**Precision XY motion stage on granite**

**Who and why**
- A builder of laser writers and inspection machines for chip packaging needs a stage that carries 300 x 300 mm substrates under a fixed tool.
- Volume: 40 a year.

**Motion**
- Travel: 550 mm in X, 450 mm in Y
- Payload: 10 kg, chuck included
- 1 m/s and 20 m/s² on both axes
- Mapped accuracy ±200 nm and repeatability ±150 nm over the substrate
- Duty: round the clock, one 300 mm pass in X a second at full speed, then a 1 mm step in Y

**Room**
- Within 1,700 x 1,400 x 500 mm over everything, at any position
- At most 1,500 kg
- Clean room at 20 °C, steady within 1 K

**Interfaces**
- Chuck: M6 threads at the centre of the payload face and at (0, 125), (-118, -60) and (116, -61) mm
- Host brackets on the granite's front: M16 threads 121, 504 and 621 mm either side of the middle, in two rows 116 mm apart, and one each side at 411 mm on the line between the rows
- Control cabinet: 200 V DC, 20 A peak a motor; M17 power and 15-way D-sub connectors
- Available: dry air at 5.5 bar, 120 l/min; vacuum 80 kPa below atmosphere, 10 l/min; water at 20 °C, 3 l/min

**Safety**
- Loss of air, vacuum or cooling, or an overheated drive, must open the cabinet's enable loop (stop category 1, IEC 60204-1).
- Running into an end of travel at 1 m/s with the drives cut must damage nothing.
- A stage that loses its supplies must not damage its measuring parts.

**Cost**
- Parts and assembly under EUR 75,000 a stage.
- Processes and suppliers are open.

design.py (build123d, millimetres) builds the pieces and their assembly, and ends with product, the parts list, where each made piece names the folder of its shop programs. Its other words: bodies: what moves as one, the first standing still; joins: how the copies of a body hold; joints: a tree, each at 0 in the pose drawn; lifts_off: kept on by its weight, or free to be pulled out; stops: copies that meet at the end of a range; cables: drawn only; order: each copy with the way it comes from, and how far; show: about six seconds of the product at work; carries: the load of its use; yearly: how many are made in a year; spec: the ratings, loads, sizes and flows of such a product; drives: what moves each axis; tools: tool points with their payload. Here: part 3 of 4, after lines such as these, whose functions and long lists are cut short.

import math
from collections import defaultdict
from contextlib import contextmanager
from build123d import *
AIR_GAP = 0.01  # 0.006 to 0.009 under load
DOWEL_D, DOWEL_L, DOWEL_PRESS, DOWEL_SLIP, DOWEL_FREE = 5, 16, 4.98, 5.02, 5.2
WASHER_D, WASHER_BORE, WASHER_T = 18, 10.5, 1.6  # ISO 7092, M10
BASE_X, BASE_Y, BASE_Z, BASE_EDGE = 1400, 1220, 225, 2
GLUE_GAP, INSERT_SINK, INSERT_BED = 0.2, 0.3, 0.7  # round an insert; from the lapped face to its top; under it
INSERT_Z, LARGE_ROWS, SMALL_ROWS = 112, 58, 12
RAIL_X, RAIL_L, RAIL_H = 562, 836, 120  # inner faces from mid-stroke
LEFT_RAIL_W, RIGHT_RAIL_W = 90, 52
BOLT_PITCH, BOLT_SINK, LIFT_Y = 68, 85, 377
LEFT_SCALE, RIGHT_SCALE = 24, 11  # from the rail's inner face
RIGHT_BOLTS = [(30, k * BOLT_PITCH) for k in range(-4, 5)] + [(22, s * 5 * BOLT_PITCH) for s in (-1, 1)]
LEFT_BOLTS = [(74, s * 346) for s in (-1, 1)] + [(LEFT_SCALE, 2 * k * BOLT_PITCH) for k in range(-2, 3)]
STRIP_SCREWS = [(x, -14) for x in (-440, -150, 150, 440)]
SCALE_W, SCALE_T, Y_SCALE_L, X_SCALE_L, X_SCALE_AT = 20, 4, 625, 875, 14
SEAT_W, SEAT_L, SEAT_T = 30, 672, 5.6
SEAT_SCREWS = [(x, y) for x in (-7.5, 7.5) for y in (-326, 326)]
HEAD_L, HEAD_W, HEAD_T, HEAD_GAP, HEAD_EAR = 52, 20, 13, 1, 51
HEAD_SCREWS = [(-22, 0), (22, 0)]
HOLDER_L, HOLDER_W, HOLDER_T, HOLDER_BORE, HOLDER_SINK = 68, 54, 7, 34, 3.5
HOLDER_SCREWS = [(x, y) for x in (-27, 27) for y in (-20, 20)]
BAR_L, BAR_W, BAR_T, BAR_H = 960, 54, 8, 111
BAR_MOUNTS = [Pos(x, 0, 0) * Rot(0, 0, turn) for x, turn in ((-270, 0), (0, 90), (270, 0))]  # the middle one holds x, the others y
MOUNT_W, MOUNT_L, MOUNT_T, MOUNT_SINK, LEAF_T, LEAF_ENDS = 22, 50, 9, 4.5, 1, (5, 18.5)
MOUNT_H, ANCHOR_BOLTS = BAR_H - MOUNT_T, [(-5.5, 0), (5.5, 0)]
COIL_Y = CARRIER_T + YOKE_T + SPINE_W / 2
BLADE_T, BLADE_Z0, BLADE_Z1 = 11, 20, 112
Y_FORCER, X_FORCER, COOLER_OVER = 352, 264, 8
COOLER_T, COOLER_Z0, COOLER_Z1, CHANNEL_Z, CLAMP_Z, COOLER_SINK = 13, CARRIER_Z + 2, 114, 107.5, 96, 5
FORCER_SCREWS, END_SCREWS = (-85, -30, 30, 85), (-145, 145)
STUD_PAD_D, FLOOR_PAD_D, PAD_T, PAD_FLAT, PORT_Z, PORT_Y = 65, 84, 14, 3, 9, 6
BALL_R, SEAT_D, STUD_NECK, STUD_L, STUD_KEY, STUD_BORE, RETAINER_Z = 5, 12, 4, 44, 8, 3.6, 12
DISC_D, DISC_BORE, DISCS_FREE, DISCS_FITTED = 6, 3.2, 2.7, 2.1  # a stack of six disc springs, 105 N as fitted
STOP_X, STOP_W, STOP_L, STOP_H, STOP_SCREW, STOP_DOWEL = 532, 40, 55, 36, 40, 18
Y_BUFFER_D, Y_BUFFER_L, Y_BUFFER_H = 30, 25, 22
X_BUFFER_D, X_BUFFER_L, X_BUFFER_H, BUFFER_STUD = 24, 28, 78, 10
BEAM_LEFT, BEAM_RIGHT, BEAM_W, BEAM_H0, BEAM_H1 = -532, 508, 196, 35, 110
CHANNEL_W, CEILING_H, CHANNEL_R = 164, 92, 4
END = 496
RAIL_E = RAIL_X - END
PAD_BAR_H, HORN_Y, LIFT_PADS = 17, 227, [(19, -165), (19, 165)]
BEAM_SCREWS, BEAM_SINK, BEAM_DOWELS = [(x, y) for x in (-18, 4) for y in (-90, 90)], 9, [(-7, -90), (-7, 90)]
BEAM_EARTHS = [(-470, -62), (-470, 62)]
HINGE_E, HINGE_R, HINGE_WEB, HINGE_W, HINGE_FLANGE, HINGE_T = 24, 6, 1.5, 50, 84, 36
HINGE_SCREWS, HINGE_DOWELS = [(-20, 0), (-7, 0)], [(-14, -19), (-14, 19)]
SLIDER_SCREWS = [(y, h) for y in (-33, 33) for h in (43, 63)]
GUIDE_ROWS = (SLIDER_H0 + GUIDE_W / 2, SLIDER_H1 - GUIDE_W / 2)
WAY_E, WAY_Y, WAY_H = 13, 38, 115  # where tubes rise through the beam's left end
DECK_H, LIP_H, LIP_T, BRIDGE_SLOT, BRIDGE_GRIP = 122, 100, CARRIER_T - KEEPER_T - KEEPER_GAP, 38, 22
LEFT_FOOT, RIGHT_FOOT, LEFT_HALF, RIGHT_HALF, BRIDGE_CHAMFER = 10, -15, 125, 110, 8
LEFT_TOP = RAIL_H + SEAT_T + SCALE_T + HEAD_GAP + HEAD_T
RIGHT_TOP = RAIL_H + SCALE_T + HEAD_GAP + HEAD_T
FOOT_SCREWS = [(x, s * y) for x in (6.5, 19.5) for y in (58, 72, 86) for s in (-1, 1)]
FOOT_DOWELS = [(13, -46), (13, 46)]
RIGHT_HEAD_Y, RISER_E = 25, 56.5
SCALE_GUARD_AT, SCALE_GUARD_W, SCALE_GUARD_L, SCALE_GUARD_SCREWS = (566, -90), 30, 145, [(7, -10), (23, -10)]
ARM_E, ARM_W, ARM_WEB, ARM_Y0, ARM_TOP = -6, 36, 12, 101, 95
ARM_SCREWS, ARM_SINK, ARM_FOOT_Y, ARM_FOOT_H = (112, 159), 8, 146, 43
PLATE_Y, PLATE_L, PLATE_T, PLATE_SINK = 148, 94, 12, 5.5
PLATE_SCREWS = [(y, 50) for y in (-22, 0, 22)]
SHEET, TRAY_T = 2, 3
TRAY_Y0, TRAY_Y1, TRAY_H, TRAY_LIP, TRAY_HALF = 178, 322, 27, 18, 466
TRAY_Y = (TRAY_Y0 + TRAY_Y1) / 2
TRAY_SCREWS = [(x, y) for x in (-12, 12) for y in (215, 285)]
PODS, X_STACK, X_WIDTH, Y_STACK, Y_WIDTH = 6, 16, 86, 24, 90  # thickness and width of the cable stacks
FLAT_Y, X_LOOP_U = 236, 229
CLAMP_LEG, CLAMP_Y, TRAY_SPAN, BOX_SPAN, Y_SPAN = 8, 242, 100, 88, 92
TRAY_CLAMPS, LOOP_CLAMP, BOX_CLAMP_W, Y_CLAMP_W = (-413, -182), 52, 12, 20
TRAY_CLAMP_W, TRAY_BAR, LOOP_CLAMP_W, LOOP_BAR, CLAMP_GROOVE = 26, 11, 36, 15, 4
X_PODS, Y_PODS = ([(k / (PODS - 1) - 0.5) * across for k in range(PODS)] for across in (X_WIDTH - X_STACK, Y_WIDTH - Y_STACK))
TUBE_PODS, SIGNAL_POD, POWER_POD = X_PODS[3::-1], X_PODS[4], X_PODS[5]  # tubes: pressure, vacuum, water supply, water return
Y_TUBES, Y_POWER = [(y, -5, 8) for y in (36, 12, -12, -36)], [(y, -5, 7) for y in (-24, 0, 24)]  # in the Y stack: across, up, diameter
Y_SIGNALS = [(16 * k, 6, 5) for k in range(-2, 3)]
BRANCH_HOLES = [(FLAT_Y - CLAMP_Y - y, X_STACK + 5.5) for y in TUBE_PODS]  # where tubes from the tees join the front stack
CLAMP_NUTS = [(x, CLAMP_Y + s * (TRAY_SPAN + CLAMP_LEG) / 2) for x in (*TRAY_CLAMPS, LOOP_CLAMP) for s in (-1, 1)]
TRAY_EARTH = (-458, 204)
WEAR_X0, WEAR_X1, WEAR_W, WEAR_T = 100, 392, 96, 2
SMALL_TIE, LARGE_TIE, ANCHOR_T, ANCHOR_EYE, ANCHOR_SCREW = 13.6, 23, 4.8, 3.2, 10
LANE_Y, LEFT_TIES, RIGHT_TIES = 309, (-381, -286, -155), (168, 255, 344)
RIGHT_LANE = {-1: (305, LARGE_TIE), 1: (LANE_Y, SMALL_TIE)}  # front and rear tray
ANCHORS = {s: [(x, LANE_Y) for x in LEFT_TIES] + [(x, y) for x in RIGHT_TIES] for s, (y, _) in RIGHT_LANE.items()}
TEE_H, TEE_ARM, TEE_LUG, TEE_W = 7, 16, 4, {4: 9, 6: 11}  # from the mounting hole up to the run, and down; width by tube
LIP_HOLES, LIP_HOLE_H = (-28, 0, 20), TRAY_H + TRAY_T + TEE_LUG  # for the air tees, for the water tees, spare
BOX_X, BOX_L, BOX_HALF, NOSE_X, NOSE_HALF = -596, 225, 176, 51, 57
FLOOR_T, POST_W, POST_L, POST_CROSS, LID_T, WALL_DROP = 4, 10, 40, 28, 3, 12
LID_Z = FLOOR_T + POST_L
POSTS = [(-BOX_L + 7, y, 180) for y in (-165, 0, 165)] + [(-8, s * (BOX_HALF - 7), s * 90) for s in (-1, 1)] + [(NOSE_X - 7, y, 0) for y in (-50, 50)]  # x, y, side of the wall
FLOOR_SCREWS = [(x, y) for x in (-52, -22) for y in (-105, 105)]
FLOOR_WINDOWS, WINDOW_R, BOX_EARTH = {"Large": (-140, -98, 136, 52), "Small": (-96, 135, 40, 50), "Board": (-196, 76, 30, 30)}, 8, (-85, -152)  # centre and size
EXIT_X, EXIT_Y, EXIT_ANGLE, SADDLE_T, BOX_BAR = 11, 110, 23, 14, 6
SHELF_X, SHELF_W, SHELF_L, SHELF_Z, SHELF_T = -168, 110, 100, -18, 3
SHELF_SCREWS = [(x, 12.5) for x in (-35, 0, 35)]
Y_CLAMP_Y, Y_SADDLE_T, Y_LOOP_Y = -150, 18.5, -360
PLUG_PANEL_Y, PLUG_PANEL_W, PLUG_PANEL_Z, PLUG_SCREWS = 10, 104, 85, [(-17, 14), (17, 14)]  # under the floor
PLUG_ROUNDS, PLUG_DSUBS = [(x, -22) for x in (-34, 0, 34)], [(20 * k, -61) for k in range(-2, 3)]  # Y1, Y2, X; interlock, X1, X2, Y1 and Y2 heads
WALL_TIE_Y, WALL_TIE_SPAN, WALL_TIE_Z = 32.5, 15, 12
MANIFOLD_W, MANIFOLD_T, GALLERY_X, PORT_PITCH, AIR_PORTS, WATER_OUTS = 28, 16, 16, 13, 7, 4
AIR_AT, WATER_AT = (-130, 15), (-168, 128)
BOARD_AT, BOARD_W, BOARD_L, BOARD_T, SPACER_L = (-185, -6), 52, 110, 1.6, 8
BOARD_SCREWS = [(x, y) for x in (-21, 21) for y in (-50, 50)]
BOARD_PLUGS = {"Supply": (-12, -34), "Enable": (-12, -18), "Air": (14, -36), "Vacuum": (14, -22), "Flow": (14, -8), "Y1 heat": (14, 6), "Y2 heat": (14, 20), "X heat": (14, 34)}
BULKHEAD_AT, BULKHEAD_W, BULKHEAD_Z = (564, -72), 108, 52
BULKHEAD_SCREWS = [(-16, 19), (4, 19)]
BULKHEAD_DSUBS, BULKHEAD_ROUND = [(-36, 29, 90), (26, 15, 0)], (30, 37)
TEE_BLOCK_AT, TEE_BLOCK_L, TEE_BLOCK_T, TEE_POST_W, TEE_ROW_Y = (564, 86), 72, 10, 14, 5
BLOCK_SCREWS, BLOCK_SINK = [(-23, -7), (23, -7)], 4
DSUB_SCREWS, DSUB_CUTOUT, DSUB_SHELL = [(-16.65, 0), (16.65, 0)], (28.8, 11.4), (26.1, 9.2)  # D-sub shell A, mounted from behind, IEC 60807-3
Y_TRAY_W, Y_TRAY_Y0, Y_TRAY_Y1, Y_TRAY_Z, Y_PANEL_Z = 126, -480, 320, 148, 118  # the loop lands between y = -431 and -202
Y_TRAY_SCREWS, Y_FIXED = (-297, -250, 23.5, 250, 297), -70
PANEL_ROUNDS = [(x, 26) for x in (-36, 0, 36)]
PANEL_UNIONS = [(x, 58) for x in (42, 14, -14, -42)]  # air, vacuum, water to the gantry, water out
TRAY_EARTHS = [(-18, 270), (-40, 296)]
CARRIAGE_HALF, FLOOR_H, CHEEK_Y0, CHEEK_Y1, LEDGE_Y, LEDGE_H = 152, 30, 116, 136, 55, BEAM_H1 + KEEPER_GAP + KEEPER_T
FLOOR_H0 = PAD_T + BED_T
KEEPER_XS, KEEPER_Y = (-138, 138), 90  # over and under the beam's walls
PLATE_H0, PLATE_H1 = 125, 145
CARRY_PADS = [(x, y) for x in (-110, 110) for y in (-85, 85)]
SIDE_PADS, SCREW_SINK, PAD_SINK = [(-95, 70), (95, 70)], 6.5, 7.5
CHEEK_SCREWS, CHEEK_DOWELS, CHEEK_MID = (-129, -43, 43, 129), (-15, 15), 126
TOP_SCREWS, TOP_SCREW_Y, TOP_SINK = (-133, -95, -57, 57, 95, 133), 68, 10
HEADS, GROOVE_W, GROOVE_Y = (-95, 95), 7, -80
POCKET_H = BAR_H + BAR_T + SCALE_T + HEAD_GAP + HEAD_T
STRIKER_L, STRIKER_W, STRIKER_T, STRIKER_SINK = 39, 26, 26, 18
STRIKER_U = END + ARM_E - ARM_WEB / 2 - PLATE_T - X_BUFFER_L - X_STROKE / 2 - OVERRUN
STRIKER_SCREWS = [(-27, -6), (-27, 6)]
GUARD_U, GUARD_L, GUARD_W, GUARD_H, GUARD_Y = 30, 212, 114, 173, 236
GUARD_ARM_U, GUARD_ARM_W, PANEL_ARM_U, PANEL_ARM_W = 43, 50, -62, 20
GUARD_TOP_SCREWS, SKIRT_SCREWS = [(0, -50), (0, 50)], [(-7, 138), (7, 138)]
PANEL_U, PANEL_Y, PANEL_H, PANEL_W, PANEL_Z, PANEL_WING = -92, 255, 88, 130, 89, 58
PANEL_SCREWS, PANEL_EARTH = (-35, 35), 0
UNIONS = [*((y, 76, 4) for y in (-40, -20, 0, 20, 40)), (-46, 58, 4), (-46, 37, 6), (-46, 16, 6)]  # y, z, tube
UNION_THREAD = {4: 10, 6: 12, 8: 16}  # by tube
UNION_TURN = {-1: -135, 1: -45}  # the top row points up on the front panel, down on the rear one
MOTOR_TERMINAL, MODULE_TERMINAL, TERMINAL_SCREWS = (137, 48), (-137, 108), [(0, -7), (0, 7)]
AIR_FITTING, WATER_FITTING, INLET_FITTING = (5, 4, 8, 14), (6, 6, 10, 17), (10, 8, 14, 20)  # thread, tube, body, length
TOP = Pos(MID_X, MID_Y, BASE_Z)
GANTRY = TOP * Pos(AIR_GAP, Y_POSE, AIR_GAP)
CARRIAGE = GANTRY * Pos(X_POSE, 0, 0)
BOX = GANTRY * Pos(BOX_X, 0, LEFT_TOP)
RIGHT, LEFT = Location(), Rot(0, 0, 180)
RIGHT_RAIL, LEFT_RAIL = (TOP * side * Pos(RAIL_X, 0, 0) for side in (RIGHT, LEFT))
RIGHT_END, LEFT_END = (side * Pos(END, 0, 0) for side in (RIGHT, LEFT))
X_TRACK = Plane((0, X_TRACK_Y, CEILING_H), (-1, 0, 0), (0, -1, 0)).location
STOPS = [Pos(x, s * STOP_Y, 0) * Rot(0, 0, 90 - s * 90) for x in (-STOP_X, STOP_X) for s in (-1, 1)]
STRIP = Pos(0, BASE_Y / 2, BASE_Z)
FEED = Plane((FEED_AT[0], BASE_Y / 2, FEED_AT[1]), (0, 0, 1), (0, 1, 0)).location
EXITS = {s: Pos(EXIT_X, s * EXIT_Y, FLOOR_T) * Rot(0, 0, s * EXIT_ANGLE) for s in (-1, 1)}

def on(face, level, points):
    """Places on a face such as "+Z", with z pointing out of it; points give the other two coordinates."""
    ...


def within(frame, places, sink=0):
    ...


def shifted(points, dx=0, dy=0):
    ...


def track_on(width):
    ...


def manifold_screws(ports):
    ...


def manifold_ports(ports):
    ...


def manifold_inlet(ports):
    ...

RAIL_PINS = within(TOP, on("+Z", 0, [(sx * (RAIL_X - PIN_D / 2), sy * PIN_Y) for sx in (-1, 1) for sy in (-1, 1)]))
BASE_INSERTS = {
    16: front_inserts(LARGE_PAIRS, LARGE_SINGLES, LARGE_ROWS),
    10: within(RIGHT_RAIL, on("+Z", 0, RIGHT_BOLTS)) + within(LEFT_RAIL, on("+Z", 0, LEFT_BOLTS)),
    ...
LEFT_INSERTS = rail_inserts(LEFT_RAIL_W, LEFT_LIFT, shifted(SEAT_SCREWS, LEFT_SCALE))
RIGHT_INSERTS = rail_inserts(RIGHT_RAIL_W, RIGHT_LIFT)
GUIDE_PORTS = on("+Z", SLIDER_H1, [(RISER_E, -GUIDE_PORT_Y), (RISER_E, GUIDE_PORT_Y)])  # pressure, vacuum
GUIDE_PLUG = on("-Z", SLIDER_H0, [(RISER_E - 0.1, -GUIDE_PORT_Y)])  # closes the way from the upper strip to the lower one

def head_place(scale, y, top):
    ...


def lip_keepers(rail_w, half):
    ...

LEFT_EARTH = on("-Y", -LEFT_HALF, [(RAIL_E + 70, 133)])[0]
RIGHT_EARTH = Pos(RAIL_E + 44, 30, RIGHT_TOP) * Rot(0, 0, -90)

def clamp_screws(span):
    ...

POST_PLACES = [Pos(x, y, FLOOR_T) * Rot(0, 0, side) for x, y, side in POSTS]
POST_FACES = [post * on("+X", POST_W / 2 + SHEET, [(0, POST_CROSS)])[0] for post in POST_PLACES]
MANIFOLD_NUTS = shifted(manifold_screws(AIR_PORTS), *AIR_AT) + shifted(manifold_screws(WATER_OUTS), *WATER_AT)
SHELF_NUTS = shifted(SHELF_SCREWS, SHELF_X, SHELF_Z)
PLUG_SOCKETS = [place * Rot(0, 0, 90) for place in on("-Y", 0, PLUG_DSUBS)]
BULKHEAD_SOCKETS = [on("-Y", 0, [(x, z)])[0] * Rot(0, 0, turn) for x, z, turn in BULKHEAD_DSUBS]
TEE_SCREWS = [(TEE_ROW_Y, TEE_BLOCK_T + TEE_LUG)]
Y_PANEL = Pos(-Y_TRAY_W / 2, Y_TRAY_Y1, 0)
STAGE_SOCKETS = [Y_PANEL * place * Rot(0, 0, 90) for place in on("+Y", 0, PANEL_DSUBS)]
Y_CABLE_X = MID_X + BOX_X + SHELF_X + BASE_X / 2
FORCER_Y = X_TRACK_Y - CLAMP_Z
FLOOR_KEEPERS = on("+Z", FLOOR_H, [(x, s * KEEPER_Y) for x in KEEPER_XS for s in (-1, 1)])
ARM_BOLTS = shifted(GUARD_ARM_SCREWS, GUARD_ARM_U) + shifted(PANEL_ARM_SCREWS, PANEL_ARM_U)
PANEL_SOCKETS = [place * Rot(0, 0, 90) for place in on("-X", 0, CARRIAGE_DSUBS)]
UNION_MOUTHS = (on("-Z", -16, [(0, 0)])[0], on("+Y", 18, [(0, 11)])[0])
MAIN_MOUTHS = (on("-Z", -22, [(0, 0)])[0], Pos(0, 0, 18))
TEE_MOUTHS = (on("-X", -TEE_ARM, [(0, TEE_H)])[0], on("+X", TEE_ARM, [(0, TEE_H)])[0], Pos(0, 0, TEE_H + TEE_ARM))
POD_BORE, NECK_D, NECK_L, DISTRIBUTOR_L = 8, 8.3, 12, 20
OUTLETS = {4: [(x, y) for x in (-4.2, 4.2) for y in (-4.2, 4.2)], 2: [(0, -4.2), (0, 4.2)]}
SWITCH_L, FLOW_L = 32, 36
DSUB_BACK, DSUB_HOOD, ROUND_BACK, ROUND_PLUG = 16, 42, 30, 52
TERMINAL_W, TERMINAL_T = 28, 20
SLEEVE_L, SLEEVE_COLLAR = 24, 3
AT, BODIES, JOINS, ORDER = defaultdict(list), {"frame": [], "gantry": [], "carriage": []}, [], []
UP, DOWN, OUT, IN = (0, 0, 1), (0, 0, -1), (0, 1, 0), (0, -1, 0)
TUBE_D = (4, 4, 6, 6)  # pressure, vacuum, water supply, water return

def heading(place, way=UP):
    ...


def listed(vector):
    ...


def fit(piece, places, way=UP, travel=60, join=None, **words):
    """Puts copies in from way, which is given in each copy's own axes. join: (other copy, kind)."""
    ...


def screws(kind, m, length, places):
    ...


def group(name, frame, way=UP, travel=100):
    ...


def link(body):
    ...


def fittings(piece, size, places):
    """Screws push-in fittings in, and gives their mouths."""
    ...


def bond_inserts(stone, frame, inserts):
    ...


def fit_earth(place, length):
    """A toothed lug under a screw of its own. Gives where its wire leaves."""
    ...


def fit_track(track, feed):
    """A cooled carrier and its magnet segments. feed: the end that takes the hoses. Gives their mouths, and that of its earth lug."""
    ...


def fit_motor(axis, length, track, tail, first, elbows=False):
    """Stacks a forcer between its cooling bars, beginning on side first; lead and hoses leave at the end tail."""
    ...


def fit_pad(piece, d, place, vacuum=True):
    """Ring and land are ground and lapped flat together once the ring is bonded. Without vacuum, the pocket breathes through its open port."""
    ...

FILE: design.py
def fit_pad_on_stud(place, nut, vacuum=True):
    back = place * Pos(0, 0, PAD_T)
    fit("Pad stud", back)
    fit("Thin nut M16", place * Pos(0, 0, nut), travel=40)
    mouths = fit_pad("Stud pad", STUD_PAD_D, place, vacuum)
    fit("Disc springs", back * Pos(0, 0, RETAINER_Z - DISCS_FITTED), travel=40)
    fit("Cap screw M3x20", back * Pos(0, 0, RETAINER_Z))
    return mouths


def fit_scale(piece, length, place, bed):
    fit(piece, place, join=(bed, "glue"))
    fit("Scale stop", [place * end * Pos(length / 2 + GLUE_GAP, 0, 0) for end in (RIGHT, LEFT)], travel=20, join=(bed, "glue"))


def fit_head(place):
    with group("read head", place):
        fit("Head holder", place)
        fit("Read head", place, DOWN)
        screws("Cap", 3, 8, within(place, on("+Z", HOLDER_T, HEAD_SCREWS), HOLDER_SINK))
    screws("Cap", 3, 8, within(place, on("+Z", HOLDER_T, HOLDER_SCREWS), HOLDER_SINK))
    return place


def fit_dsubs(places, plugged=True):
    """Gives where each socket's and each plug's cable leaves."""
    fit("D-sub socket", places, DOWN, 14)
    holes = [hole for place in places for hole in within(place, on("+Z", 0, DSUB_SCREWS))]
    if plugged:
        fit("D-sub plug", places, UP, 30)
        screws("Cap", 3, 12, [hole * Pos(0, 0, 6) for hole in holes])
    else:
        fit("Jack screw", holes, travel=20)
    return [(place * Pos(0, 0, -DSUB_BACK) * Rot(180, 0, 0), place * Pos(0, 0, DSUB_HOOD)) for place in places]


def fit_through(piece, m, places):
    """A fitting or socket through a panel, with a nut behind."""
    fit(piece, places, travel=40)
    fit(f"Thin nut M{m}", [place * Pos(0, 0, -SHEET) * Rot(180, 0, 0) for place in places], travel=32 if m > 10 else 18)


def fit_power(places):
    """Gives where each socket's and each plug's cable leaves."""
    fit_through("Power socket", 16, places)
    fit("Power plug", places, travel=30)
    return [(place * Pos(0, 0, -ROUND_BACK) * Rot(180, 0, 0), place * Pos(0, 0, ROUND_PLUG)) for place in places]


def fit_manifolds(piece, ports, frame, length):
    """Two manifolds, one on the other. Gives the ports and the inlet of each."""
    levels = [frame * Pos(0, 0, k * MANIFOLD_T) for k in range(2)]
    for level in levels:
        fit(piece, level)
    screws("Cap", 5, length, within(frame, on("+Z", 2 * MANIFOLD_T, manifold_screws(ports))))
    return [within(level, manifold_ports(ports)) for level in levels], [within(level, manifold_inlet(ports))[0] for level in levels]


def fit_tees(face, tubes, side):
    """Stacks tees on a face, along their mounting holes; side is the way in the face's y that the stack grows. Gives their mouths."""
    mouths, y = [], 0
    for tube in tubes:
        place = face * Pos(0, side * (y + TEE_W[tube] / 2), 0)
        fit(f"Push-in tee {tube}", place, travel=30)
        mouths.append([place * mouth for mouth in TEE_MOUTHS])
        y += TEE_W[tube]
    return mouths


def fit_sleeve(piece, clamp, stack, grip):
    """Lays a cable stack's end where a clamp will hold it; the stack runs on toward the clamp's +x."""
    place = clamp * Pos(-(SLEEVE_L + grip) / 2, 0, stack / 2)
    fit(piece, place, travel=30)
    return {"lines": place * Pos(-SLEEVE_L / 2, 0, 0), "stack": clamp * Pos(grip / 2 + SLEEVE_COLLAR, 0, stack / 2)}


# Base, rails and stops
bond_inserts(fit("Base", Location()), Location(), BASE_INSERTS)
fit("Rail pin", within(Location(), RAIL_PINS, INSERT_SINK))
carrier_water, carrier_earth = {}, {}

for name, frame, width, bolts, inserts, feed in (("Left rail", LEFT_RAIL, LEFT_RAIL_W, LEFT_BOLTS, LEFT_INSERTS, 1), ("Right rail", RIGHT_RAIL, RIGHT_RAIL_W, RIGHT_BOLTS, RIGHT_INSERTS, -1)):
    with group("rail", frame, UP, 200):
        bond_inserts(fit(name, frame), frame, inserts)
    fit("Washer M10", within(frame, on("+Z", RAIL_H, bolts), BOLT_SINK), travel=100)
    fit("Cap screw M10x50", within(frame, on("+Z", RAIL_H, bolts), BOLT_SINK - WASHER_T), travel=150)  # to 20 N m: 10 kN, and 63 MPa on the granite
    carrier_water[name], carrier_earth[name] = fit_track(frame * track_on(width), feed)
seat = LEFT_RAIL * Pos(LEFT_SCALE, 0, RAIL_H)
fit("Scale seat", seat, join=("Left rail-1", "glue"))
screws("Flat", 5, 12, within(seat, on("+Z", SEAT_T, SEAT_SCREWS)))
fit_scale("Y scale", Y_SCALE_L, seat * Pos(0, 0, SEAT_T) * Rot(0, 0, 90), "Scale seat-1")
fit_scale("Y scale", Y_SCALE_L, RIGHT_RAIL * Pos(RIGHT_SCALE, 0, RAIL_H) * Rot(0, 0, 90), "Right rail-1")
for stop in within(TOP, STOPS):
    with group("stop", stop):
        fit("Dowel", stop * Pos(0, STOP_DOWEL, -DOWEL_L / 2), DOWN, join=(fit("Stop block", stop), "press"))
        fit("Y buffer", within(stop, on("-Y", 0, [(0, Y_BUFFER_H)])))
    screws("Cap", 8, 50, stop * Pos(0, STOP_SCREW, STOP_H))
fit("Edge strip", STRIP)
screws("Button", 5, 10, within(STRIP, on("+Z", SHEET, STRIP_SCREWS)))
feed_ports, feed_inlets = fit_manifolds("Water manifold", WATER_OUTS, FEED, 45)
feed_water = [fittings("Water fitting", WATER_FITTING, ports[1:3]) for ports in feed_ports]
fit("Port plug", [port for ports in feed_ports for port in ports[::3]], travel=20)
feed_mains = fittings("Inlet fitting", INLET_FITTING, feed_inlets)

# Fixed end of the Y cable, with the stage's connectors
Y_TRAY = Pos(-BASE_X / 2, 0, Y_TRAY_Z)
with group("Y tray", Y_TRAY, (-1, 0, 0)):
    fit("Y tray", Y_TRAY)
    clamp = Y_TRAY * Pos(Y_CABLE_X, Y_FIXED, 0) * Rot(0, 0, -90)
    fixed_end = fit_sleeve("Y sleeve", clamp, Y_STACK, Y_CLAMP_W)
    fit("Y clamp", clamp)
    screws("Button", 4, 10, within(clamp, on("-Z", -SHEET, clamp_screws(Y_SPAN))))
    tray_earths = []
    for point, face, level in zip(TRAY_EARTHS, ("+Z", "-Z"), (0, -SHEET)):  # above, from the inlets; below, to the tracks
        place = within(Y_TRAY, on(face, level, [point]))[0]
        fit("Clinch nut M4", place * Pos(0, 0, -SHEET) * Rot(180, 0, 0), travel=10, join=("Y tray-1", "press"))
        tray_earths.append(fit_earth(place * Rot(0, 0, -90), 6))
    stage_power, stage_unions = (within(Y_TRAY * Y_PANEL, on("+Y", 0, points)) for points in (PANEL_ROUNDS, PANEL_UNIONS))
    stage_signals = fit_dsubs(within(Y_TRAY, STAGE_SOCKETS), plugged=False)
    fit_through("Bulkhead union", UNION_THREAD[8], [union * Rot(0, 0, 90) for union in stage_unions])
    fit_through("Power inlet", 16, stage_power)
screws("Button", 6, 12, within(Y_TRAY, on("-X", -SHEET, [(y, INSERT_Z - Y_TRAY_Z) for y in Y_TRAY_SCREWS])))

# Gantry and carriage, built aside and lowered onto the granite with the air on; in the sling the carriage hangs on its keepers
lift, carry, beside, panels, box_ends, carriage_ends = ({} for _ in range(6))
distributors = defaultdict(list)
with group("gantry", GANTRY, UP, 250), link("gantry"):
    fit("Beam", GANTRY)
    carrier_water["Beam"], carrier_earth["Beam"] = fit_track(GANTRY * X_TRACK, 1)
    beam_earths = {s: fit_earth(GANTRY * place * Rot(0, 0, s * 90), 6) for s, place in zip((-1, 1), on("-Z", CEILING_H, BEAM_EARTHS))}
    for mount in within(GANTRY * Pos(0, 0, MOUNT_H), BAR_MOUNTS):
        fit("Bar mount", mount)
        screws("Cap", 3, 10, within(mount, on("+Z", MOUNT_T, ANCHOR_BOLTS), MOUNT_SINK))
    fit("Metrology bar", GANTRY * Pos(0, 0, BAR_H))
    JOINS += [["Metrology bar-1", f"Bar mount-{k + 1}", "glue"] for k in range(len(BAR_MOUNTS))]
    fit_scale("X scale", X_SCALE_L, GANTRY * Pos(X_SCALE_AT, 0, BAR_H + BAR_T), "Metrology bar-1")

    with group("carriage", CARRIAGE, (1, 0, 0), 700), link("carriage"):
        fit("Carriage floor", CARRIAGE)
        fit("Floor keeper", within(CARRIAGE, FLOOR_KEEPERS), travel=20, join=("Carriage floor-1", "press"))
        fit("Forcer post", CARRIAGE * Pos(0, FORCER_Y, FLOOR_H))
        x_motor = fit_motor("X", X_FORCER, CARRIAGE * X_TRACK, -1, 1)
        screws("Cap", 5, 60, within(CARRIAGE, on("-Z", FLOOR_H0, [(x, FORCER_Y) for x in FORCER_SCREWS]), SCREW_SINK))
        for s, name, terminal_at in ((-1, "Front cheek", MOTOR_TERMINAL), (1, "Rear cheek", MODULE_TERMINAL)):
            outer, inner, turn = "+Y" if s > 0 else "-Y", "-Y" if s > 0 else "+Y", Rot(0, 0, 90 - s * 90)
            fit("Dowel", [CARRIAGE * Pos(x, s * CHEEK_MID, FLOOR_H - DOWEL_L / 2) for x in CHEEK_DOWELS], join=("Carriage floor-1", "press"))
            with group("cheek", CARRIAGE, UP, 150):
                wall = fit(name, CARRIAGE)
                fit("Keeper", within(CARRIAGE, on("-Z", LEDGE_H, [(x, s * KEEPER_Y) for x in KEEPER_XS])), travel=20, join=(wall, "press"))
                fit("Guard arm", CARRIAGE * Pos(GUARD_ARM_U, 0, 0) * turn, OUT)
                fit("Panel arm", CARRIAGE * Pos(PANEL_ARM_U, 0, 0) * turn, OUT)
                screws("Cap", 5, 20, within(CARRIAGE, on(inner, s * CHEEK_Y0, ARM_BOLTS), 8))
                for end in (-1, 1):
                    striker = CARRIAGE * Plane((end * STRIKER_U, s * CHEEK_Y1, X_BUFFER_H), (end, 0, 0), (0, s, 0)).location
                    fit("Striker", striker)
                    screws("Cap", 5, 16, within(striker, on("+Z", STRIKER_T, STRIKER_SCREWS), STRIKER_SINK))
                terminal = within(CARRIAGE, on(outer, s * CHEEK_Y1, [terminal_at]))[0]
                fit("Terminal block", terminal)
                screws("Cap", 3, 20, within(terminal, on("+Z", TERMINAL_T, TERMINAL_SCREWS), 5))
                for x, h in SIDE_PADS:
                    pad = CARRIAGE * Plane((x, s * (BEAM_W / 2 + AIR_GAP), h), (-1, 0, 0), (0, s, 0)).location
                    beside[x > 0, s > 0] = fit_pad_on_stud(pad, CHEEK_Y1 - BEAM_W / 2 - AIR_GAP, vacuum=False)
            screws("Cap", 6, 20, within(CARRIAGE, on("-Z", FLOOR_H0, [(x, s * CHEEK_MID) for x in CHEEK_SCREWS]), SCREW_SINK))
        fit("Top plate", CARRIAGE)
        screws("Cap", 6, 20, within(CARRIAGE, on("+Z", PLATE_H1, [(x, s * TOP_SCREW_Y) for x in TOP_SCREWS for s in (-1, 1)]), TOP_SINK))
        for x, y in CARRY_PADS:  # the closed carriage is set over its pads, which their vacuum holds on a surface plate, and their beds are cast: all four lie in one plane
            carry[x > 0, y > 0] = fit_pad("Floor pad", FLOOR_PAD_D, CARRIAGE * Pos(x, y, 0) * Rot(0, 0, 180 * (x > 0)))
            fit("Pad bed", CARRIAGE * Pos(x, y, PAD_T), join=("Carriage floor-1", "glue"), in_place="poured")
        screws("Cap", 6, 20, within(CARRIAGE, on("-Z", 0, CARRY_PADS), PAD_SINK))
        for x in HEADS:
            fit_head(CARRIAGE * Pos(x, 0, POCKET_H))
        for s in (-1, 1):
            guard, panel = CARRIAGE * Pos(GUARD_ARM_U, s * GUARD_Y, GUARD_H), CARRIAGE * Pos(PANEL_U, s * PANEL_Y, PANEL_H)
            carriage_ends[s] = fit_sleeve("Carriage sleeve", guard * Pos(0, 0, -X_STACK), X_STACK, GUARD_ARM_W)
            for pod, ways in zip(TUBE_PODS, OUTLETS):  # pressure to four pads, vacuum to two
                neck = carriage_ends[s]["lines"] * Plane((0, pod, 0), (0, 1, 0), (-1, 0, 0)).location
                fit(f"Distributor {ways}", neck, travel=20, join=(f"Carriage sleeve-{len(AT['Carriage sleeve'])}", "press"))
                distributors[s].append((neck * on("-Z", -NECK_L, [(0, 0)])[0], within(neck, on("+Z", DISTRIBUTOR_L, OUTLETS[ways]))))
            fit("Loop guard", guard)
            screws("Cap", 4, 8, within(guard, on("+Z", SHEET, GUARD_TOP_SCREWS)))
            screws("Button", 4, 10, within(guard, on("-Y", -GUARD_W / 2, shifted(SKIRT_SCREWS, 0, -GUARD_H)) + on("+Y", GUARD_W / 2, shifted(SKIRT_SCREWS, 0, -GUARD_H))))
            with group("fitting panel", panel):
                fit("Fitting panel", panel)
                unions = [panel * on("-X", 0, [(y, z)])[0] * Rot(0, 0, UNION_TURN[s] if z == UNIONS[0][1] else 90) for y, z, _ in UNIONS]
                for union, (_, _, tube) in zip(unions, UNIONS):
                    fit_through(f"Bulkhead elbow {tube}", UNION_THREAD[tube], [union])
                panels[s] = {"unions": [[union * mouth for mouth in UNION_MOUTHS] for union in unions], "dsubs": fit_dsubs(within(panel, PANEL_SOCKETS))}
            screws("Button", 4, 10, within(panel, on("+Z", SHEET, [(PANEL_ARM_U - PANEL_U, y) for y in PANEL_SCREWS])))
        carriage_earth = fit_earth(CARRIAGE * Pos(PANEL_ARM_U, PANEL_EARTH - PANEL_Y, PANEL_H + SHEET), 10)

    for side, end in (("left", GANTRY * LEFT_END), ("right", GANTRY * RIGHT_END)):
        with group("pad bar", end, DOWN, 130):
            bar = fit("Pad bar", end)
            fit("Dowel", within(end, on("+Z", BEAM_H0 - DOWEL_L / 2, BEAM_DOWELS + HINGE_DOWELS * (side == "left"))), join=(bar, "press"))
            if side == "left":
                fit("Yaw flexure", end)
                screws("Cap", 6, 40, within(end, on("+Z", BEAM_H0 + HINGE_T, HINGE_SCREWS), 8))
                slider = fit("Guide slider", end, (1, 0, 0))
                fit("Carbon strip", within(end, on("+X", RAIL_E, [(0, h) for h in GUIDE_ROWS])), join=(slider, "glue"))  # then ground and lapped with the land
                screws("Cap", 5, 16, within(end, on("-X", HINGE_E + HINGE_R, SLIDER_SCREWS)))
                fit("Port plug", within(end, GUIDE_PLUG), travel=20)
                guide = fittings("Air fitting", AIR_FITTING, within(end, GUIDE_PORTS))
        screws("Cap", 8, 25, within(end, on("-Z", PAD_BAR_H, BEAM_SCREWS), BEAM_SINK))
        for s in (-1, 1):
            with group("tray arm", end):
                fit("Tray arm", end * Pos(ARM_E, 0, 0) * Rot(0, 0, 90 - s * 90))
                plate = end * Pos(ARM_E - ARM_WEB / 2, s * PLATE_Y, 0) * Rot(0, 0, 180)
                fit("Buffer plate", plate, (1, 0, 0))
                screws("Cap", 5, 16, within(plate, on("+X", PLATE_T, PLATE_SCREWS), PLATE_SINK))
                fit("X buffer", within(plate, on("+X", PLATE_T, [(0, X_BUFFER_H)])))
            screws("Cap", 6, 20, within(end, on("-Z", PAD_BAR_H, [(ARM_E, s * y) for y in ARM_SCREWS]), ARM_SINK))
        for x, y in LIFT_PADS:
            pad = end * Pos(x, y, 0) * Rot(0, 0, -math.copysign(90 if side == "left" else 70, y))
            lift[side, pad.position.Y > GANTRY.position.Y] = fit_pad_on_stud(pad, BEAM_H0)

    y_motors, y_heads, bridge_earths = {}, {}, {}
    for name, end, foot, top, width, half, scale_at, head_y, earth, tail in (
            ("Left bridge", GANTRY * LEFT_END, LEFT_FOOT, LEFT_TOP, LEFT_RAIL_W, LEFT_HALF, LEFT_SCALE, 0, LEFT_EARTH, 1),
            ("Right bridge", GANTRY * RIGHT_END, RIGHT_FOOT, RIGHT_TOP, RIGHT_RAIL_W, RIGHT_HALF, RIGHT_SCALE, RIGHT_HEAD_Y, RIGHT_EARTH, -1)):
        fit("Dowel", within(end, on("+Z", BEAM_H1 - DOWEL_L / 2, shifted(FOOT_DOWELS, foot))), join=("Beam-1", "press"))
        with group("bridge", end):
            fit("Keeper", within(end, lip_keepers(width, half)), travel=20, join=(fit(name, end), "press"))
            bridge_earths[name] = fit_earth(end * earth, 6)
        screws("Cap", 5, 30, within(end, on("+Z", BEAM_H1 + BRIDGE_GRIP, shifted(FOOT_SCREWS, foot))))
        y_heads[name] = fit_head(end * head_place(scale_at, head_y, top))
        track, seat_y = end * Pos(RAIL_E, 0, 0) * track_on(width), COIL_Y + BLADE_T / 2 + COOLER_T - COOLER_SINK
        y_motors[name] = fit_motor("Y", Y_FORCER, track, tail, -1, elbows=tail < 0)
        screws("Cap", 5, 40, within(track, on("+Y", seat_y, [(x, CLAMP_Z) for x in FORCER_SCREWS])))
        screws("Cap", 5, 30, within(track, on("+Y", seat_y, [(x, CLAMP_Z) for x in END_SCREWS])))

    anchors, gantry_tray_earths = {}, {}
    for s, name in ((-1, "Front tray"), (1, "Rear tray")):
        with group("tray", GANTRY, (0, s, 0), 200):
            sheet = fit(name, GANTRY * Pos(0, s * TRAY_Y, TRAY_H - TRAY_T))
            under, (earth,) = (within(GANTRY, on("-Z", TRAY_H - TRAY_T, [(x, s * y) for x, y in points])) for points in (CLAMP_NUTS, [TRAY_EARTH]))
            fit("Clinch nut M4", [*under, earth * Pos(0, 0, -TRAY_T) * Rot(180, 0, 0)], travel=10, join=(sheet, "press"))
            gantry_tray_earths[s] = fit_earth(earth * Rot(0, 0, s * 90), 8)
            fit("Wear strip", GANTRY * Pos(0, s * FLAT_Y, TRAY_H), join=(sheet, "glue"))
            for piece, x, bar, length in (*(("Tray clamp", x, TRAY_BAR, 30) for x in TRAY_CLAMPS), ("Loop clamp", LOOP_CLAMP, LOOP_BAR, 35)):
                clamp = GANTRY * Pos(x, s * CLAMP_Y, TRAY_H) * Rot(0, 0, 90 - s * 90)
                fit(piece, clamp)
                screws("Cap", 4, length, within(clamp, on("+Z", X_STACK + bar, clamp_screws(TRAY_SPAN)), CLAMP_GROOVE))
            for x, y in ANCHORS[s]:
                anchors[s, x] = fit("Tie anchor", GANTRY * Pos(x, s * y, TRAY_H))
            screws("Flat", 3, 8, within(GANTRY, on("+Z", TRAY_H + ANCHOR_T, [(x + ANCHOR_SCREW, s * y) for x, y in ANCHORS[s]])))
            if s < 0:  # the air tees lie inside the lip, the water tees outside
                lane_tees = []
                for x, tube, side, length in zip(LIP_HOLES, (4, 6), (1, -1), (25, 30)):
                    lip, stack = GANTRY * Pos(x, -TRAY_Y1, LIP_HOLE_H), 2 * TEE_W[tube]
                    lane_tees += fit_tees(lip * Pos(0, TRAY_T * (side > 0), 0), (tube, tube), side)
                    screws("Cap", 3, length, within(lip, on("-Y", -stack * (side < 0), [(0, 0)])))
                    fit("Nut M3", within(lip, on("+Y", TRAY_T + stack * (side > 0), [(0, 0)])), travel=10)
        screws("Button", 4, 10, within(GANTRY, on("-Z", TRAY_H - TRAY_T, [(x + e * (END + ARM_E), s * y) for x, y in TRAY_SCREWS for e in (-1, 1)])))

    bulkhead, tee_block, scale_guard = (GANTRY * Pos(*at, RIGHT_TOP) for at in (BULKHEAD_AT, TEE_BLOCK_AT, SCALE_GUARD_AT))
    fit("Scale guard", scale_guard)
    screws("Button", 3, 8, within(scale_guard, on("+Z", SHEET, SCALE_GUARD_SCREWS)))
    with group("bulkhead", bulkhead):
        fit("Bulkhead", bulkhead)
        right_dsubs = fit_dsubs(within(bulkhead, BULKHEAD_SOCKETS))
        (right_power,) = fit_power(within(bulkhead, on("-Y", 0, [BULKHEAD_ROUND])))
    screws("Button", 4, 8, within(bulkhead, on("+Z", SHEET, BULKHEAD_SCREWS)))
    fit("Tee block", tee_block)
    screws("Cap", 4, 12, within(tee_block, on("+Z", TEE_BLOCK_T, BLOCK_SCREWS), BLOCK_SINK))
    right_tees = []
    for s in (-1, 1):
        tubes, face = (6, 4, 4), tee_block * Pos(s * TEE_POST_W / 2, *TEE_SCREWS[0]) * Rot(0, 0, 90)
        right_tees += fit_tees(face, tubes, -s)[::s]
        screws("Cap", 3, 35, within(tee_block, on("+X" if s > 0 else "-X", s * (TEE_POST_W / 2 + sum(map(TEE_W.get, tubes))), TEE_SCREWS)))

    plug_panel = BOX * Pos(SHELF_X, PLUG_PANEL_Y, 0)
    with group("box floor", BOX):
        floor = fit("Box floor", BOX)
        fit("Clinch nut M5", within(BOX, on("-Z", 0, MANIFOLD_NUTS)), join=(floor, "press"))
        fit("Standoff", within(BOX, on("+Z", 0, shifted(BOARD_SCREWS, *BOARD_AT))), DOWN, join=(floor, "press"))
        fit("Clinch nut M4", within(BOX, on("-Z", 0, [BOX_EARTH])), join=(floor, "press"))
        box_earth = fit_earth(BOX * Pos(*BOX_EARTH, FLOOR_T) * Rot(0, 0, 165), 8)
        for size, (x, y, _, _) in FLOOR_WINDOWS.items():
            fit(f"{size} grommet", BOX * Pos(x, y, 0), in_place="wound")
        fit("Box post", within(BOX, POST_PLACES))
        screws("Flat", 3, 10, within(BOX, on("-Z", 0, [post[:2] for post in POSTS])))
        for s, way_out in zip(EXITS, within(BOX, EXITS.values())):
            fit("Box saddle", way_out)
            box_ends[s] = fit_sleeve("Box sleeve", way_out * Pos(0, 0, SADDLE_T), X_STACK, BOX_CLAMP_W)
            fit("Box clamp", way_out * Pos(0, 0, SADDLE_T))
            screws("Button", 4, 40, within(way_out, on("+Z", SADDLE_T + X_STACK + BOX_BAR, clamp_screws(BOX_SPAN))))
        under = BOX * Pos(SHELF_X, Y_CLAMP_Y, 0) * Rot(180, 0, 90)
        fit("Y saddle", under)
        moving_end = fit_sleeve("Y sleeve", under * Pos(0, 0, Y_SADDLE_T), Y_STACK, Y_CLAMP_W)
        fit("Y clamp", under * Pos(0, 0, Y_SADDLE_T))
        screws("Cap", 4, 30, within(under, on("-Z", -FLOOR_T, clamp_screws(Y_SPAN))))
        with group("plug panel", plug_panel, DOWN):
            fit("Clinch nut M4", within(plug_panel, on("-Z", -SHEET, PLUG_SCREWS)), travel=10, join=(fit("Plug panel", plug_panel), "press"))
            box_power, box_signals = fit_power(within(plug_panel, on("-Y", 0, PLUG_ROUNDS))), fit_dsubs(within(plug_panel, PLUG_SOCKETS))
        screws("Button", 4, 10, within(plug_panel, on("+Z", FLOOR_T, PLUG_SCREWS)))
    screws("Cap", 5, 12, within(BOX, on("+Z", FLOOR_T, FLOOR_SCREWS)))
    air_ports, air_inlets = fit_manifolds("Air manifold", AIR_PORTS, BOX * Pos(*AIR_AT, FLOOR_T), 40)
    air = [fittings("Air fitting", AIR_FITTING, ports[:-1]) for ports in air_ports]  # pressure, vacuum
    fit("Pressure switch", air_ports[0][-1], travel=20)
    fit("Vacuum switch", air_ports[1][-1], travel=20)
    air_feeds = fittings("Inlet fitting", INLET_FITTING, air_inlets)
    water_ports, water_inlets = fit_manifolds("Water manifold", WATER_OUTS, BOX * Pos(*WATER_AT, FLOOR_T), 40)
    water = [fittings("Restrictor fitting", WATER_FITTING, water_ports[0][:1]) + fittings("Water fitting", WATER_FITTING, water_ports[0][1:]),
             fittings("Water fitting", WATER_FITTING, water_ports[1])]  # supply, return
    water_feeds = [*fittings("Inlet fitting", INLET_FITTING, water_inlets[:1]), water_inlets[1] * Pos(0, 0, FLOW_L)]
    fit("Flow switch", water_inlets[1], travel=20)
    board = BOX * Pos(*BOARD_AT, FLOOR_T + SPACER_L)
    fit("Interlock board", board)
    screws("Button", 3, 8, within(board, on("+Z", BOARD_T, BOARD_SCREWS)))
    with group("box wall", BOX, (-1, 0, 0), 260):
        wall = fit("Box wall", BOX)
        fit("Clinch nut M4", within(BOX, on("+Y", SHEET - BOX_HALF, SHELF_NUTS)), join=(wall, "press"))
        shelf = BOX * Pos(SHELF_X, -BOX_HALF, SHELF_Z)
        fit("Cable shelf", shelf, IN)
        screws("Button", 4, 8, within(shelf, on("-Y", -SHELF_T, SHELF_SCREWS)))
    fit("Inner wall", BOX)
    screws("Button", 3, 8, within(BOX, POST_FACES))
    fit("Wall tie", [BOX * Pos(NOSE_X, s * WALL_TIE_Y, WALL_TIE_Z) for s in (-1, 1)], join=("Inner wall-1", "linked"), in_place="tied")
    fit("Box lid", BOX * Pos(0, 0, LID_Z))
    screws("Flat", 3, 8, within(BOX, on("+Z", LID_Z + LID_T, [post[:2] for post in POSTS])))


# Supplies, all from the controller's cabinet and the host machine, through the panel on the Y tray. Fuses, stop button and air reservoir are theirs, and so is the guard round the stage.
#   motor bus 200 V DC, 5 A rated and 20 A peak a motor: three power inlets -> Y stack -> plug panel -> Y1 forcer; front tray and bulkhead -> Y2 forcer; front X stack and terminal block -> X forcer
#   earth: a core in each motor cable; from the inlets to the Y tray and on to both Y tracks; from the sockets to both bridges, the box's floor, the beam, the X track and both trays;
#     through the front X stack to the carriage. Cooling bars and the box's wall and lid are screwed to bare metal of these.
#   5 V, 0.25 A a head: four D-subs -> Y stack -> plug panel -> Y1 head; front tray and bulkhead -> Y2 head; front X stack and fitting panel -> both X heads. The heads also give limits and home.
#   24 V, 0.2 A: D-sub -> Y stack -> plug panel -> interlock board. Its relay holds only while air, vacuum, water flow and the three motors' thermal switches are good,
#     and its contact lies in series with the host's stop button in the drives' enable loop. When that opens, the drives brake to rest and then cut off (stop category 1, IEC 60204-1),
#     and the host shuts the water. There are no friction brakes and no fans.
#   air 5.5 bar, 90 l/min, and vacuum 80 kPa, 6 l/min -> manifolds in the box -> guide slider and left lift pads; tees -> right lift pads; X stacks and distributors -> the carriage's pads
#   inhibited water 20 C, 2.5 l/min -> both Y tracks side by side -> Y stack -> X track, behind its restrictor, and three forcers side by side -> flow switch -> out
WHITE, BLACK, GREY, BLUE, PALE, RED, BEIGE, YELLOW = (f"{colour} plastic" for colour in ("#f2f2f0", "#1c1c1e", "#58585a", "#5a78e6", "#8fd2dc", "#e0401c", "#d6d2c6", "#d8d030"))
CABLES = []


def via(frame, *points):
    return [(frame * Pos(*point)).position for point in points]


def rounded(body, corners, radius):
    """Points and directions along straight runs with rounded corners."""
    runs = [b - a for a, b in zip(corners, corners[1:])]
    room = [run.length / (1 if k in (0, len(runs) - 1) else 2) for k, run in enumerate(runs)]
    stations = [(corners[0], runs[0])]
    for k, (a, b) in enumerate(zip(runs, runs[1:])):
        reach = min(radius * math.tan(math.radians(a.get_angle(b)) / 2), room[k], room[k + 1])
        stations += [(corners[k + 1] - a.normalized() * reach, a), (corners[k + 1] + b.normalized() * reach, b)]
    stations.append((corners[-1], runs[-1]))
    return [[body, listed(point), listed(way.normalized())] for k, (point, way) in enumerate(stations) if not k or (point - stations[k - 1][0]).length > 0.5]


def leg(d, body, start, between, end, leads=None, bend=8):
    """From one mouth to another; it leaves each along the mouth's z. bend: the radius, in diameters."""
    first, last = leads or (3 * d, 3 * d)
    return rounded(body, [*via(start, (0, 0, 0), (0, 0, first)), *between, *via(end, (0, 0, last), (0, 0, 0))], bend * d)


def lay(d, finish, through):
    CABLES.append({"d": d, "finish": finish, "through": through})


def cable(d, finish, *way, **words):
    lay(d, finish, leg(d, *way, **words))


def bundled(frame, spine, across, up):
    """A line beside a bundle's centre line."""
    points, lines = via(frame, *spine), []
    for k, point in enumerate(points):
        way = (points[min(k + 1, len(points) - 1)] - points[max(k - 1, 0)]).normalized()
        side = Vector(0, 0, 1).cross(way).normalized()
        lines.append(point + side * across + way.cross(side) * up)
    return lines


def line_of(end, y, z=0):
    """Where a single line leaves a stack's sleeve."""
    return end["lines"] * on("-X", 0, [(y, z)])[0]


def loop(body, frame, r):
    """Half a turn that starts along x and rises."""
    return [[body, listed(via(frame, (r * math.sin(a), 0, r - r * math.cos(a)))[0]), listed(heading(frame, (math.cos(a), 0, math.sin(a))))] for a in (k * math.pi / 4 for k in range(5))]


def station(body, frame, point, way):
    return [body, listed(via(frame, point)[0]), listed(heading(frame, way))]


def y_stack(across, up=0):
    start, stop = fixed_end["stack"], moving_end["stack"]
    bend = Pos(start.position.X + across, GANTRY.position.Y + Y_LOOP_Y, start.position.Z + up) * Rot(0, 0, -90)
    return [*(station("frame", start, (x, across, up), (1, 0, 0)) for x in (0, 20)), *loop("gantry", bend, (stop.position.Z + 6 - start.position.Z) / 2 - up),
            *(station("gantry", stop, (x, -across, up), (-1, 0, 0)) for x in (SHELF_L, 0))]


def x_loop(s, across):
    """An X stack from its loop clamp to the carriage."""
    y, low, high = s * FLAT_Y + across, TRAY_H + WEAR_T + X_STACK / 2, GUARD_H - X_STACK / 2
    return [station("gantry", GANTRY, (WEAR_X0, y, low), (1, 0, 0)), *loop("carriage", CARRIAGE * Pos(X_LOOP_U, y, low), (high - low) / 2),
            station("carriage", carriage_ends[s]["stack"], (0, across, 0), (-1, 0, 0))]


def x_stack(s, across):
    drop = [via(GANTRY * Pos(x, s * v, h) * Rot(0, 0, s * twist), (0, across, 0))[0] for (x, v, h), twist in DROP]
    tray_end = via(GANTRY, (LOOP_CLAMP + 20, s * FLAT_Y + across, TRAY_H + X_STACK / 2))
    return rounded("gantry", [*via(box_ends[s]["stack"], (0, across, 0), (26, across, 0)), *drop, *tray_end], 70) + x_loop(s, across)


def arrival(mouth):
    """The last point of a line that runs straight on from an X stack into a mouth on the carriage."""
    return [station("carriage", mouth, (0, 0, 0), DOWN)]

def feeder(line, finish, inlet, outlet, leads):
    """One line of the Y stack, from its connector on the base to its plug or fitting on the gantry."""
    across, up, d = line
    lay(d, finish, leg(d, "frame", inlet, [], line_of(fixed_end, across, up), (90, 90)) + y_stack(across, up) + leg(d, "gantry", line_of(moving_end, -across, up), [], outlet, leads))


DROP = [((-498, 186, 152), 32), ((-458, 230, 72), 10), ((-449, FLAT_Y, TRAY_H + X_STACK / 2), 0)]  # from the box to the tray: centre, twist
for across in Y_PODS:
    lay(Y_STACK, WHITE, y_stack(across))
for s in (-1, 1):
    for across in X_PODS:
        lay(X_STACK, WHITE, x_stack(s, across))
WINDOW_Y = FLOOR_WINDOWS["Large"][1]
for line, finish, union, feed in zip(Y_TUBES, (BLUE, BLUE, BLUE, RED), stage_unions, air_feeds + water_feeds):
    feeder(line, finish, union * MAIN_MOUTHS[0], feed, (22, (feed.position - BOX.position).Y - WINDOW_Y - 12))
for line, inlet, (_, plug) in zip(Y_POWER, stage_power, box_power):
    feeder(line, BLACK, inlet * Pos(0, 0, -ROUND_BACK) * Rot(180, 0, 0), plug, (30, 15))
for line, (back, _), (_, plug) in zip(Y_SIGNALS, stage_signals, box_signals):
    feeder(line, BLACK, back, plug, (20, 20))

# On the base
cable(8, BLUE, "frame", feed_mains[1], via(Location(), (stage_unions[2].position.X, feed_mains[1].position.Y, 160)), stage_unions[2] * MAIN_MOUTHS[1], (60, 60))
for k, finish in enumerate((BLUE, RED)):
    y = BASE_Y / 2 + (k + 0.5) * MANIFOLD_T
    cable(6, finish, "frame", carrier_water["Left rail"][1 - k], via(Location(), (-610, 590 - 15 * k, 285 - 25 * k), (-540, y, 215 + 8 * k)), feed_water[k][0], (60, 36 + 8 * k))
    cable(6, finish, "frame", carrier_water["Right rail"][k], via(Location(), (600, 540, 250), (580, y + 12, 250), (500, y + 6, 215)), feed_water[k][1], (30, 40))
cable(3, YELLOW, "frame", stage_power[2] * Pos(0, 4, -ROUND_BACK) * Rot(180, 0, 0), via(Y_TRAY, (-24, 236, 14)), tray_earths[0], (30, 18))
cable(3, YELLOW, "frame", tray_earths[1], via(Location(), (-730, 470, 190), (-690, 490, 262)), carrier_earth["Left rail"], (30, 30))
cable(3, YELLOW, "frame", carrier_earth["Left rail"], via(Location(), (-650, 560, 236), (-630, 620, 236), (-590, 613, 190), (-470, 613, 100), (-300, 613, 100), (-200, 613, 190), (590, 613, 190),
                                                        (630, 620, 236), (632, 550, 236)), carrier_earth["Right rail"], (30, 30))

# In the junction box, and under it
def forward(socket, reach, x, z, y):
    """From behind the plug panel round its edge, and forward under the floor to the large window."""
    return via(BOX, (x, (socket.position - BOX.position).Y + reach, z), (x, y, z))


def head_lane(k):
    y = WINDOW_Y - 13 + 7 * k
    return forward(box_signals[k][0], 18, -110, -58 + 6 * k, y) + via(BOX, (-106, y, 34 - 3 * k))


plugs = {name: board * Pos(x, y, BOARD_T + 6) for name, (x, y) in BOARD_PLUGS.items()}
(y1_socket, _), (y2_socket, _), (x_socket, _) = box_power
board_x, board_y = FLOOR_WINDOWS["Board"][:2]
for name, side in (("Supply", -1), ("Enable", 1)):
    x = board_x - 6 + 3 * side
    cable(3, BLACK, "gantry", box_signals[0][0] * Pos(4 * side, 0, 0), via(BOX, (x, board_y - 4, -50), (x, board_y - 4, 36), (x, 0, 36)), plugs[name], (20, 16))
cable(3, BLACK, "gantry", plugs["Y1 heat"], via(BOX, (board_x + 6, board_y, 36), (board_x + 6, board_y, -34)) + via(GANTRY, (-770, 212, 112)), y_motors["Left bridge"]["sensor"], (16, 24))
cable(7, BLACK, "gantry", y1_socket, [], y_motors["Left bridge"]["lead"], (176, 30))
cable(3, YELLOW, "gantry", y1_socket * Pos(4, 0, 0), via(BOX, (-170, 98, -11), (-110, 98, -11)), bridge_earths["Left bridge"], (14, 30))
cable(3, YELLOW, "gantry", y2_socket * Pos(4, 0, 0), forward(y2_socket, 42, -76, -6, WINDOW_Y + 2) + via(BOX, (-80, WINDOW_Y - 14, 10), (-112, WINDOW_Y - 32, 12)), box_earth, (42, 14))
for name, port in (("Air", air_ports[0][-1]), ("Vacuum", air_ports[1][-1])):
    for side, finish in ((-1.25, RED), (1.25, BLACK)):
        cable(1.5, finish, "gantry", port * Pos(side, 0, SWITCH_L), via(BOX, (-58, 10, 39 + side), (-120, -15, 40 + side)), plugs[name] * Pos(0, side, 0), (10, 18))
cable(3, BLACK, "gantry", water_inlets[1] * Pos(0, 0, FLOW_L - 8) * on("+Y", 7.5, [(0, 0)])[0], via(BOX, (-160, 30, 39)), plugs["Flow"], (7, 16))
for k, side in ((1, -1), (2, 1)):  # X heads
    across = SIGNAL_POD + 2.7 * side
    lay(5, BLACK, leg(5, "gantry", box_signals[k][0], head_lane(k), line_of(box_ends[-1], across), (18, 18)) + x_stack(-1, across)
        + arrival(line_of(carriage_ends[-1], across) * Rot(180, 0, 0)))
for k, (neck, _) in enumerate(distributors[1]):
    lay(4, BLUE, leg(4, "gantry", air[k][5], [], line_of(box_ends[1], TUBE_PODS[k]), (34, 14)) + x_stack(1, TUBE_PODS[k]) + arrival(neck))
left_head = y_heads["Left bridge"]
cable(3.5, BLACK, "gantry", box_signals[3][0], head_lane(3) + via(BOX, (-50, -20, 36)) + via(left_head, (-48, 0, 30)),
      left_head * on("-X", -HEAD_L / 2, [(0, -HEAD_T / 2)])[0], (18, 22))

# Left end of the gantry
RISER_X = -END - RISER_E
rising = lambda x, y, top: [(x, y, WAY_H), (RISER_X, y, WAY_H), (RISER_X, y, top)]
for k in range(2):
    h = 168 + 10 * k
    for rear, s in ((False, -1), (True, 1)):
        port = lift["left", rear][k]
        near = port.position.X - GANTRY.position.X > -END - LIFT_PADS[0][0]
        x, y = -END - (19 if near else 21), s * (29 if near else 35)
        cable(4, BLUE, "gantry", port, via(GANTRY, (x, y, PORT_Z), *rising(x, y, h), (-620, y, h)), air[k][3 if rear else 1], (50, 12), 3.5)
    y = guide[k].position.Y - GANTRY.position.Y
    cable(4, BLUE, "gantry", guide[k], via(GANTRY, (RISER_X, y, h), (-620, y, h)), air[k][2], bend=3.5)
for k, finish in enumerate((BLUE, RED)):
    port, x = carrier_water["Beam"][k], -END - 18
    y = port.position.Y - GANTRY.position.Y
    cable(6, finish, "gantry", port, via(GANTRY, (x + 40, y, 76), (x, y, 76), *rising(x, y, 172 + 6 * k), (-640, y + 20, 172 + 6 * k), (-655, 108, 158 + 16 * k)), water[k][0], (6, 18), 3)
    x = -706 - 24 * k
    cable(6, finish, "gantry", y_motors["Left bridge"]["water"][k], via(GANTRY, (x, 222, 126), (x, 165, 126), (-698 + 8 * k, 142, 128 + 4 * k)), water[k][1], (21, 20 + 10 * k))
x, y = -END - 18, -13
cable(3, YELLOW, "gantry", x_socket * Pos(4, 0, 0), forward(x_socket, 32, -82, -6, WINDOW_Y + 18) + via(BOX, (-78, WINDOW_Y + 18, 14), (-30, y - 14, 14)) + via(GANTRY, *rising(x, y, 160)[::-1], (x, y, 80)),
      beam_earths[-1], (32, 12), 4)
cable(3, YELLOW, "gantry", beam_earths[1], via(GANTRY, (-462, 30, 82)), carrier_earth["Beam"], (10, 10), 4)
for s in (-1, 1):
    cable(3, YELLOW, "gantry", beam_earths[s], via(GANTRY, (-460, s * 34, 56), (-460, s * 34, 13), (-474, s * 60, 13), (-474, s * 144, 13), (-462, s * 160, 13)), gantry_tray_earths[s], (10, 12), 4)


def ties(d, s, spine, numbers):
    """Cable ties round a bundle, at some points of its centre line; on the tray they pass through anchors."""
    points = via(GANTRY, *spine)
    for k in numbers:
        way, anchor = points[k + 1] - points[k - 1], anchors.get((s, spine[k][0]))
        place = Plane(points[k], Vector(0, 0, 1).cross(way), way).location * Rot(0, 0, -s * 40)
        fit("Small cable tie" if d == SMALL_TIE else "Large cable tie", place, join=anchor and (anchor, "linked"), in_place="tied")


def lane(s, xs, y, tie):
    return [(x, s * y, TRAY_H + ANCHOR_EYE + tie / 2) for x in xs]


# Along the trays to the right bridge
PACKED = [(-2.6, 2.9), (2.6, 2.9), (-3.1, -2.2), (3.1, -2.2)]  # four tubes in a small tie: across, up
down = {s: [(-548, s * 96, 153), (-520, s * 122, 153), (-502, s * 170, 114), (-500, s * 203, 106), (-498, s * 236, 98), (-474, s * 292, 70),
            *lane(s, (-442, *LEFT_TIES, -130), LANE_Y, SMALL_TIE)] for s in (-1, 1)}
onward = {s: [*lane(s, (130, *RIGHT_TIES, 400), *RIGHT_LANE[s]), (445, s * 303, 56), (485, s * 293, 88), (508, s * 272, 120), (526, s * 235, 134),
              (540, s * 190, 146), (556, s * 140, 156)] for s in (-1, 1)}  # they climb outside the X loops' sweep
for k, (d, (across, up)) in enumerate(zip(TUBE_D, PACKED)):
    for s in (-1, 1):
        source = air[k][0 if s < 0 else 4] if k < 2 else water[k - 2][2 if s < 0 else 3]
        inside = [] if k < 2 else [(-60, 96, 14 + 8 * k), (-48, 30, 14 + 6 * k), (-62, -70, 10)] if s < 0 else [(-62, 80, 10)]
        out_of_box = via(BOX, *inside) + via(BOX * EXITS[s], (-40, -s * (34 - 7 * k), 5), (10, -s * (34 - 7 * k), 5)) + bundled(GANTRY, down[s], across, up)[1:]
        to_bridge = bundled(GANTRY, onward[s], across + 3.5 * (s < 0), up + 3 * (s < 0))
        if s > 0:
            cable(d, BLUE, "gantry", source, out_of_box + to_bridge[:-1], right_tees[k][1], (3 * d, 24))
            continue
        pod, tee_y = TUBE_PODS[k], (lane_tees[k][0].position - GANTRY.position).Y
        over_lip = lambda x0, x1: via(GANTRY, (x0, tee_y, 48), (x1, -314, 48)) if k > 1 else []
        hole, h = pod - FLAT_Y, TRAY_H + BRANCH_HOLES[k][1]
        window = [(-9 + 6 * (k % 2), y, 20 + 7 * (k // 2)) for y in (-20, 30)]
        cable(d, BLUE, "gantry", source, out_of_box + over_lip(-84, -112)[::-1], lane_tees[k][0])
        cable(d, BLUE, "gantry", lane_tees[k][1], (over_lip(70, 98) or via(GANTRY, (LOOP_CLAMP + 24, -308 - 5 * (1 - k), 41))) + to_bridge + via(bulkhead, *window), right_tees[k][0], (3 * d, 30))
        mouth = [station("gantry", GANTRY, (LOOP_CLAMP + LOOP_CLAMP_W / 2, hole, h), (1, 0, 0))]
        lay(d + 3, WHITE, mouth + x_loop(-1, pod)[:1])  # the open end of the pod that the tube is drawn into
        branch = rounded("gantry", via(lane_tees[k][2], (0, 0, 0), (0, 0, 4 * d)) + via(GANTRY, (LOOP_CLAMP - 44, hole, h), (LOOP_CLAMP, hole, h)), 3 * d) + mouth + x_loop(-1, pod)
        if k < 2:
            lay(d, BLUE, branch + arrival(distributors[-1][k][0]))
        else:
            lay(d, PALE, branch + leg(d, "carriage", line_of(carriage_ends[-1], pod), [], panels[-1]["unions"][4 + k][0], (20, 20)))
for k in range(2):
    cable(4, BLUE, "gantry", right_tees[k][2], [], right_tees[4 + k][2])
    front, rear = ((lift["right", behind][k].position - GANTRY.position).X + 5 for behind in (False, True))
    cable(4, BLUE, "gantry", right_tees[4 + k][0], via(bulkhead, (-8 + 5 * k, 40, 36), (-8 + 5 * k, -22, 36)) + via(GANTRY, (548, -122, 150), (front, -117, 110)), lift["right", False][k], (24, 14))
    cable(4, BLUE, "gantry", right_tees[4 + k][1], via(GANTRY, (rear + 4, 124, 140), (rear, 117, 100)), lift["right", True][k], (16, 14))
    cable(6, BEIGE, "gantry", right_tees[2 + k][2], via(GANTRY, (600, 140 + 8 * k, 185)), y_motors["Right bridge"]["water"][k])
y2_lines = ((7, (285, 31), (-7, -1.5), right_power[1]), (5.5, (280, 40), (-2.5, -7), right_dsubs[0][1]), (5.5, (286, 40), (3.5, -7), right_dsubs[1][1]))
y2_starts = ((y2_socket, 34, forward(y2_socket, 34, -99, -8, WINDOW_Y + 10) + via(BOX, (-84, WINDOW_Y - 18, 14))),
             (box_signals[4][0], 18, head_lane(4)), (plugs["Y2 heat"], 22, via(BOX, (-140, -60, 40), (-84, -102, 24))))
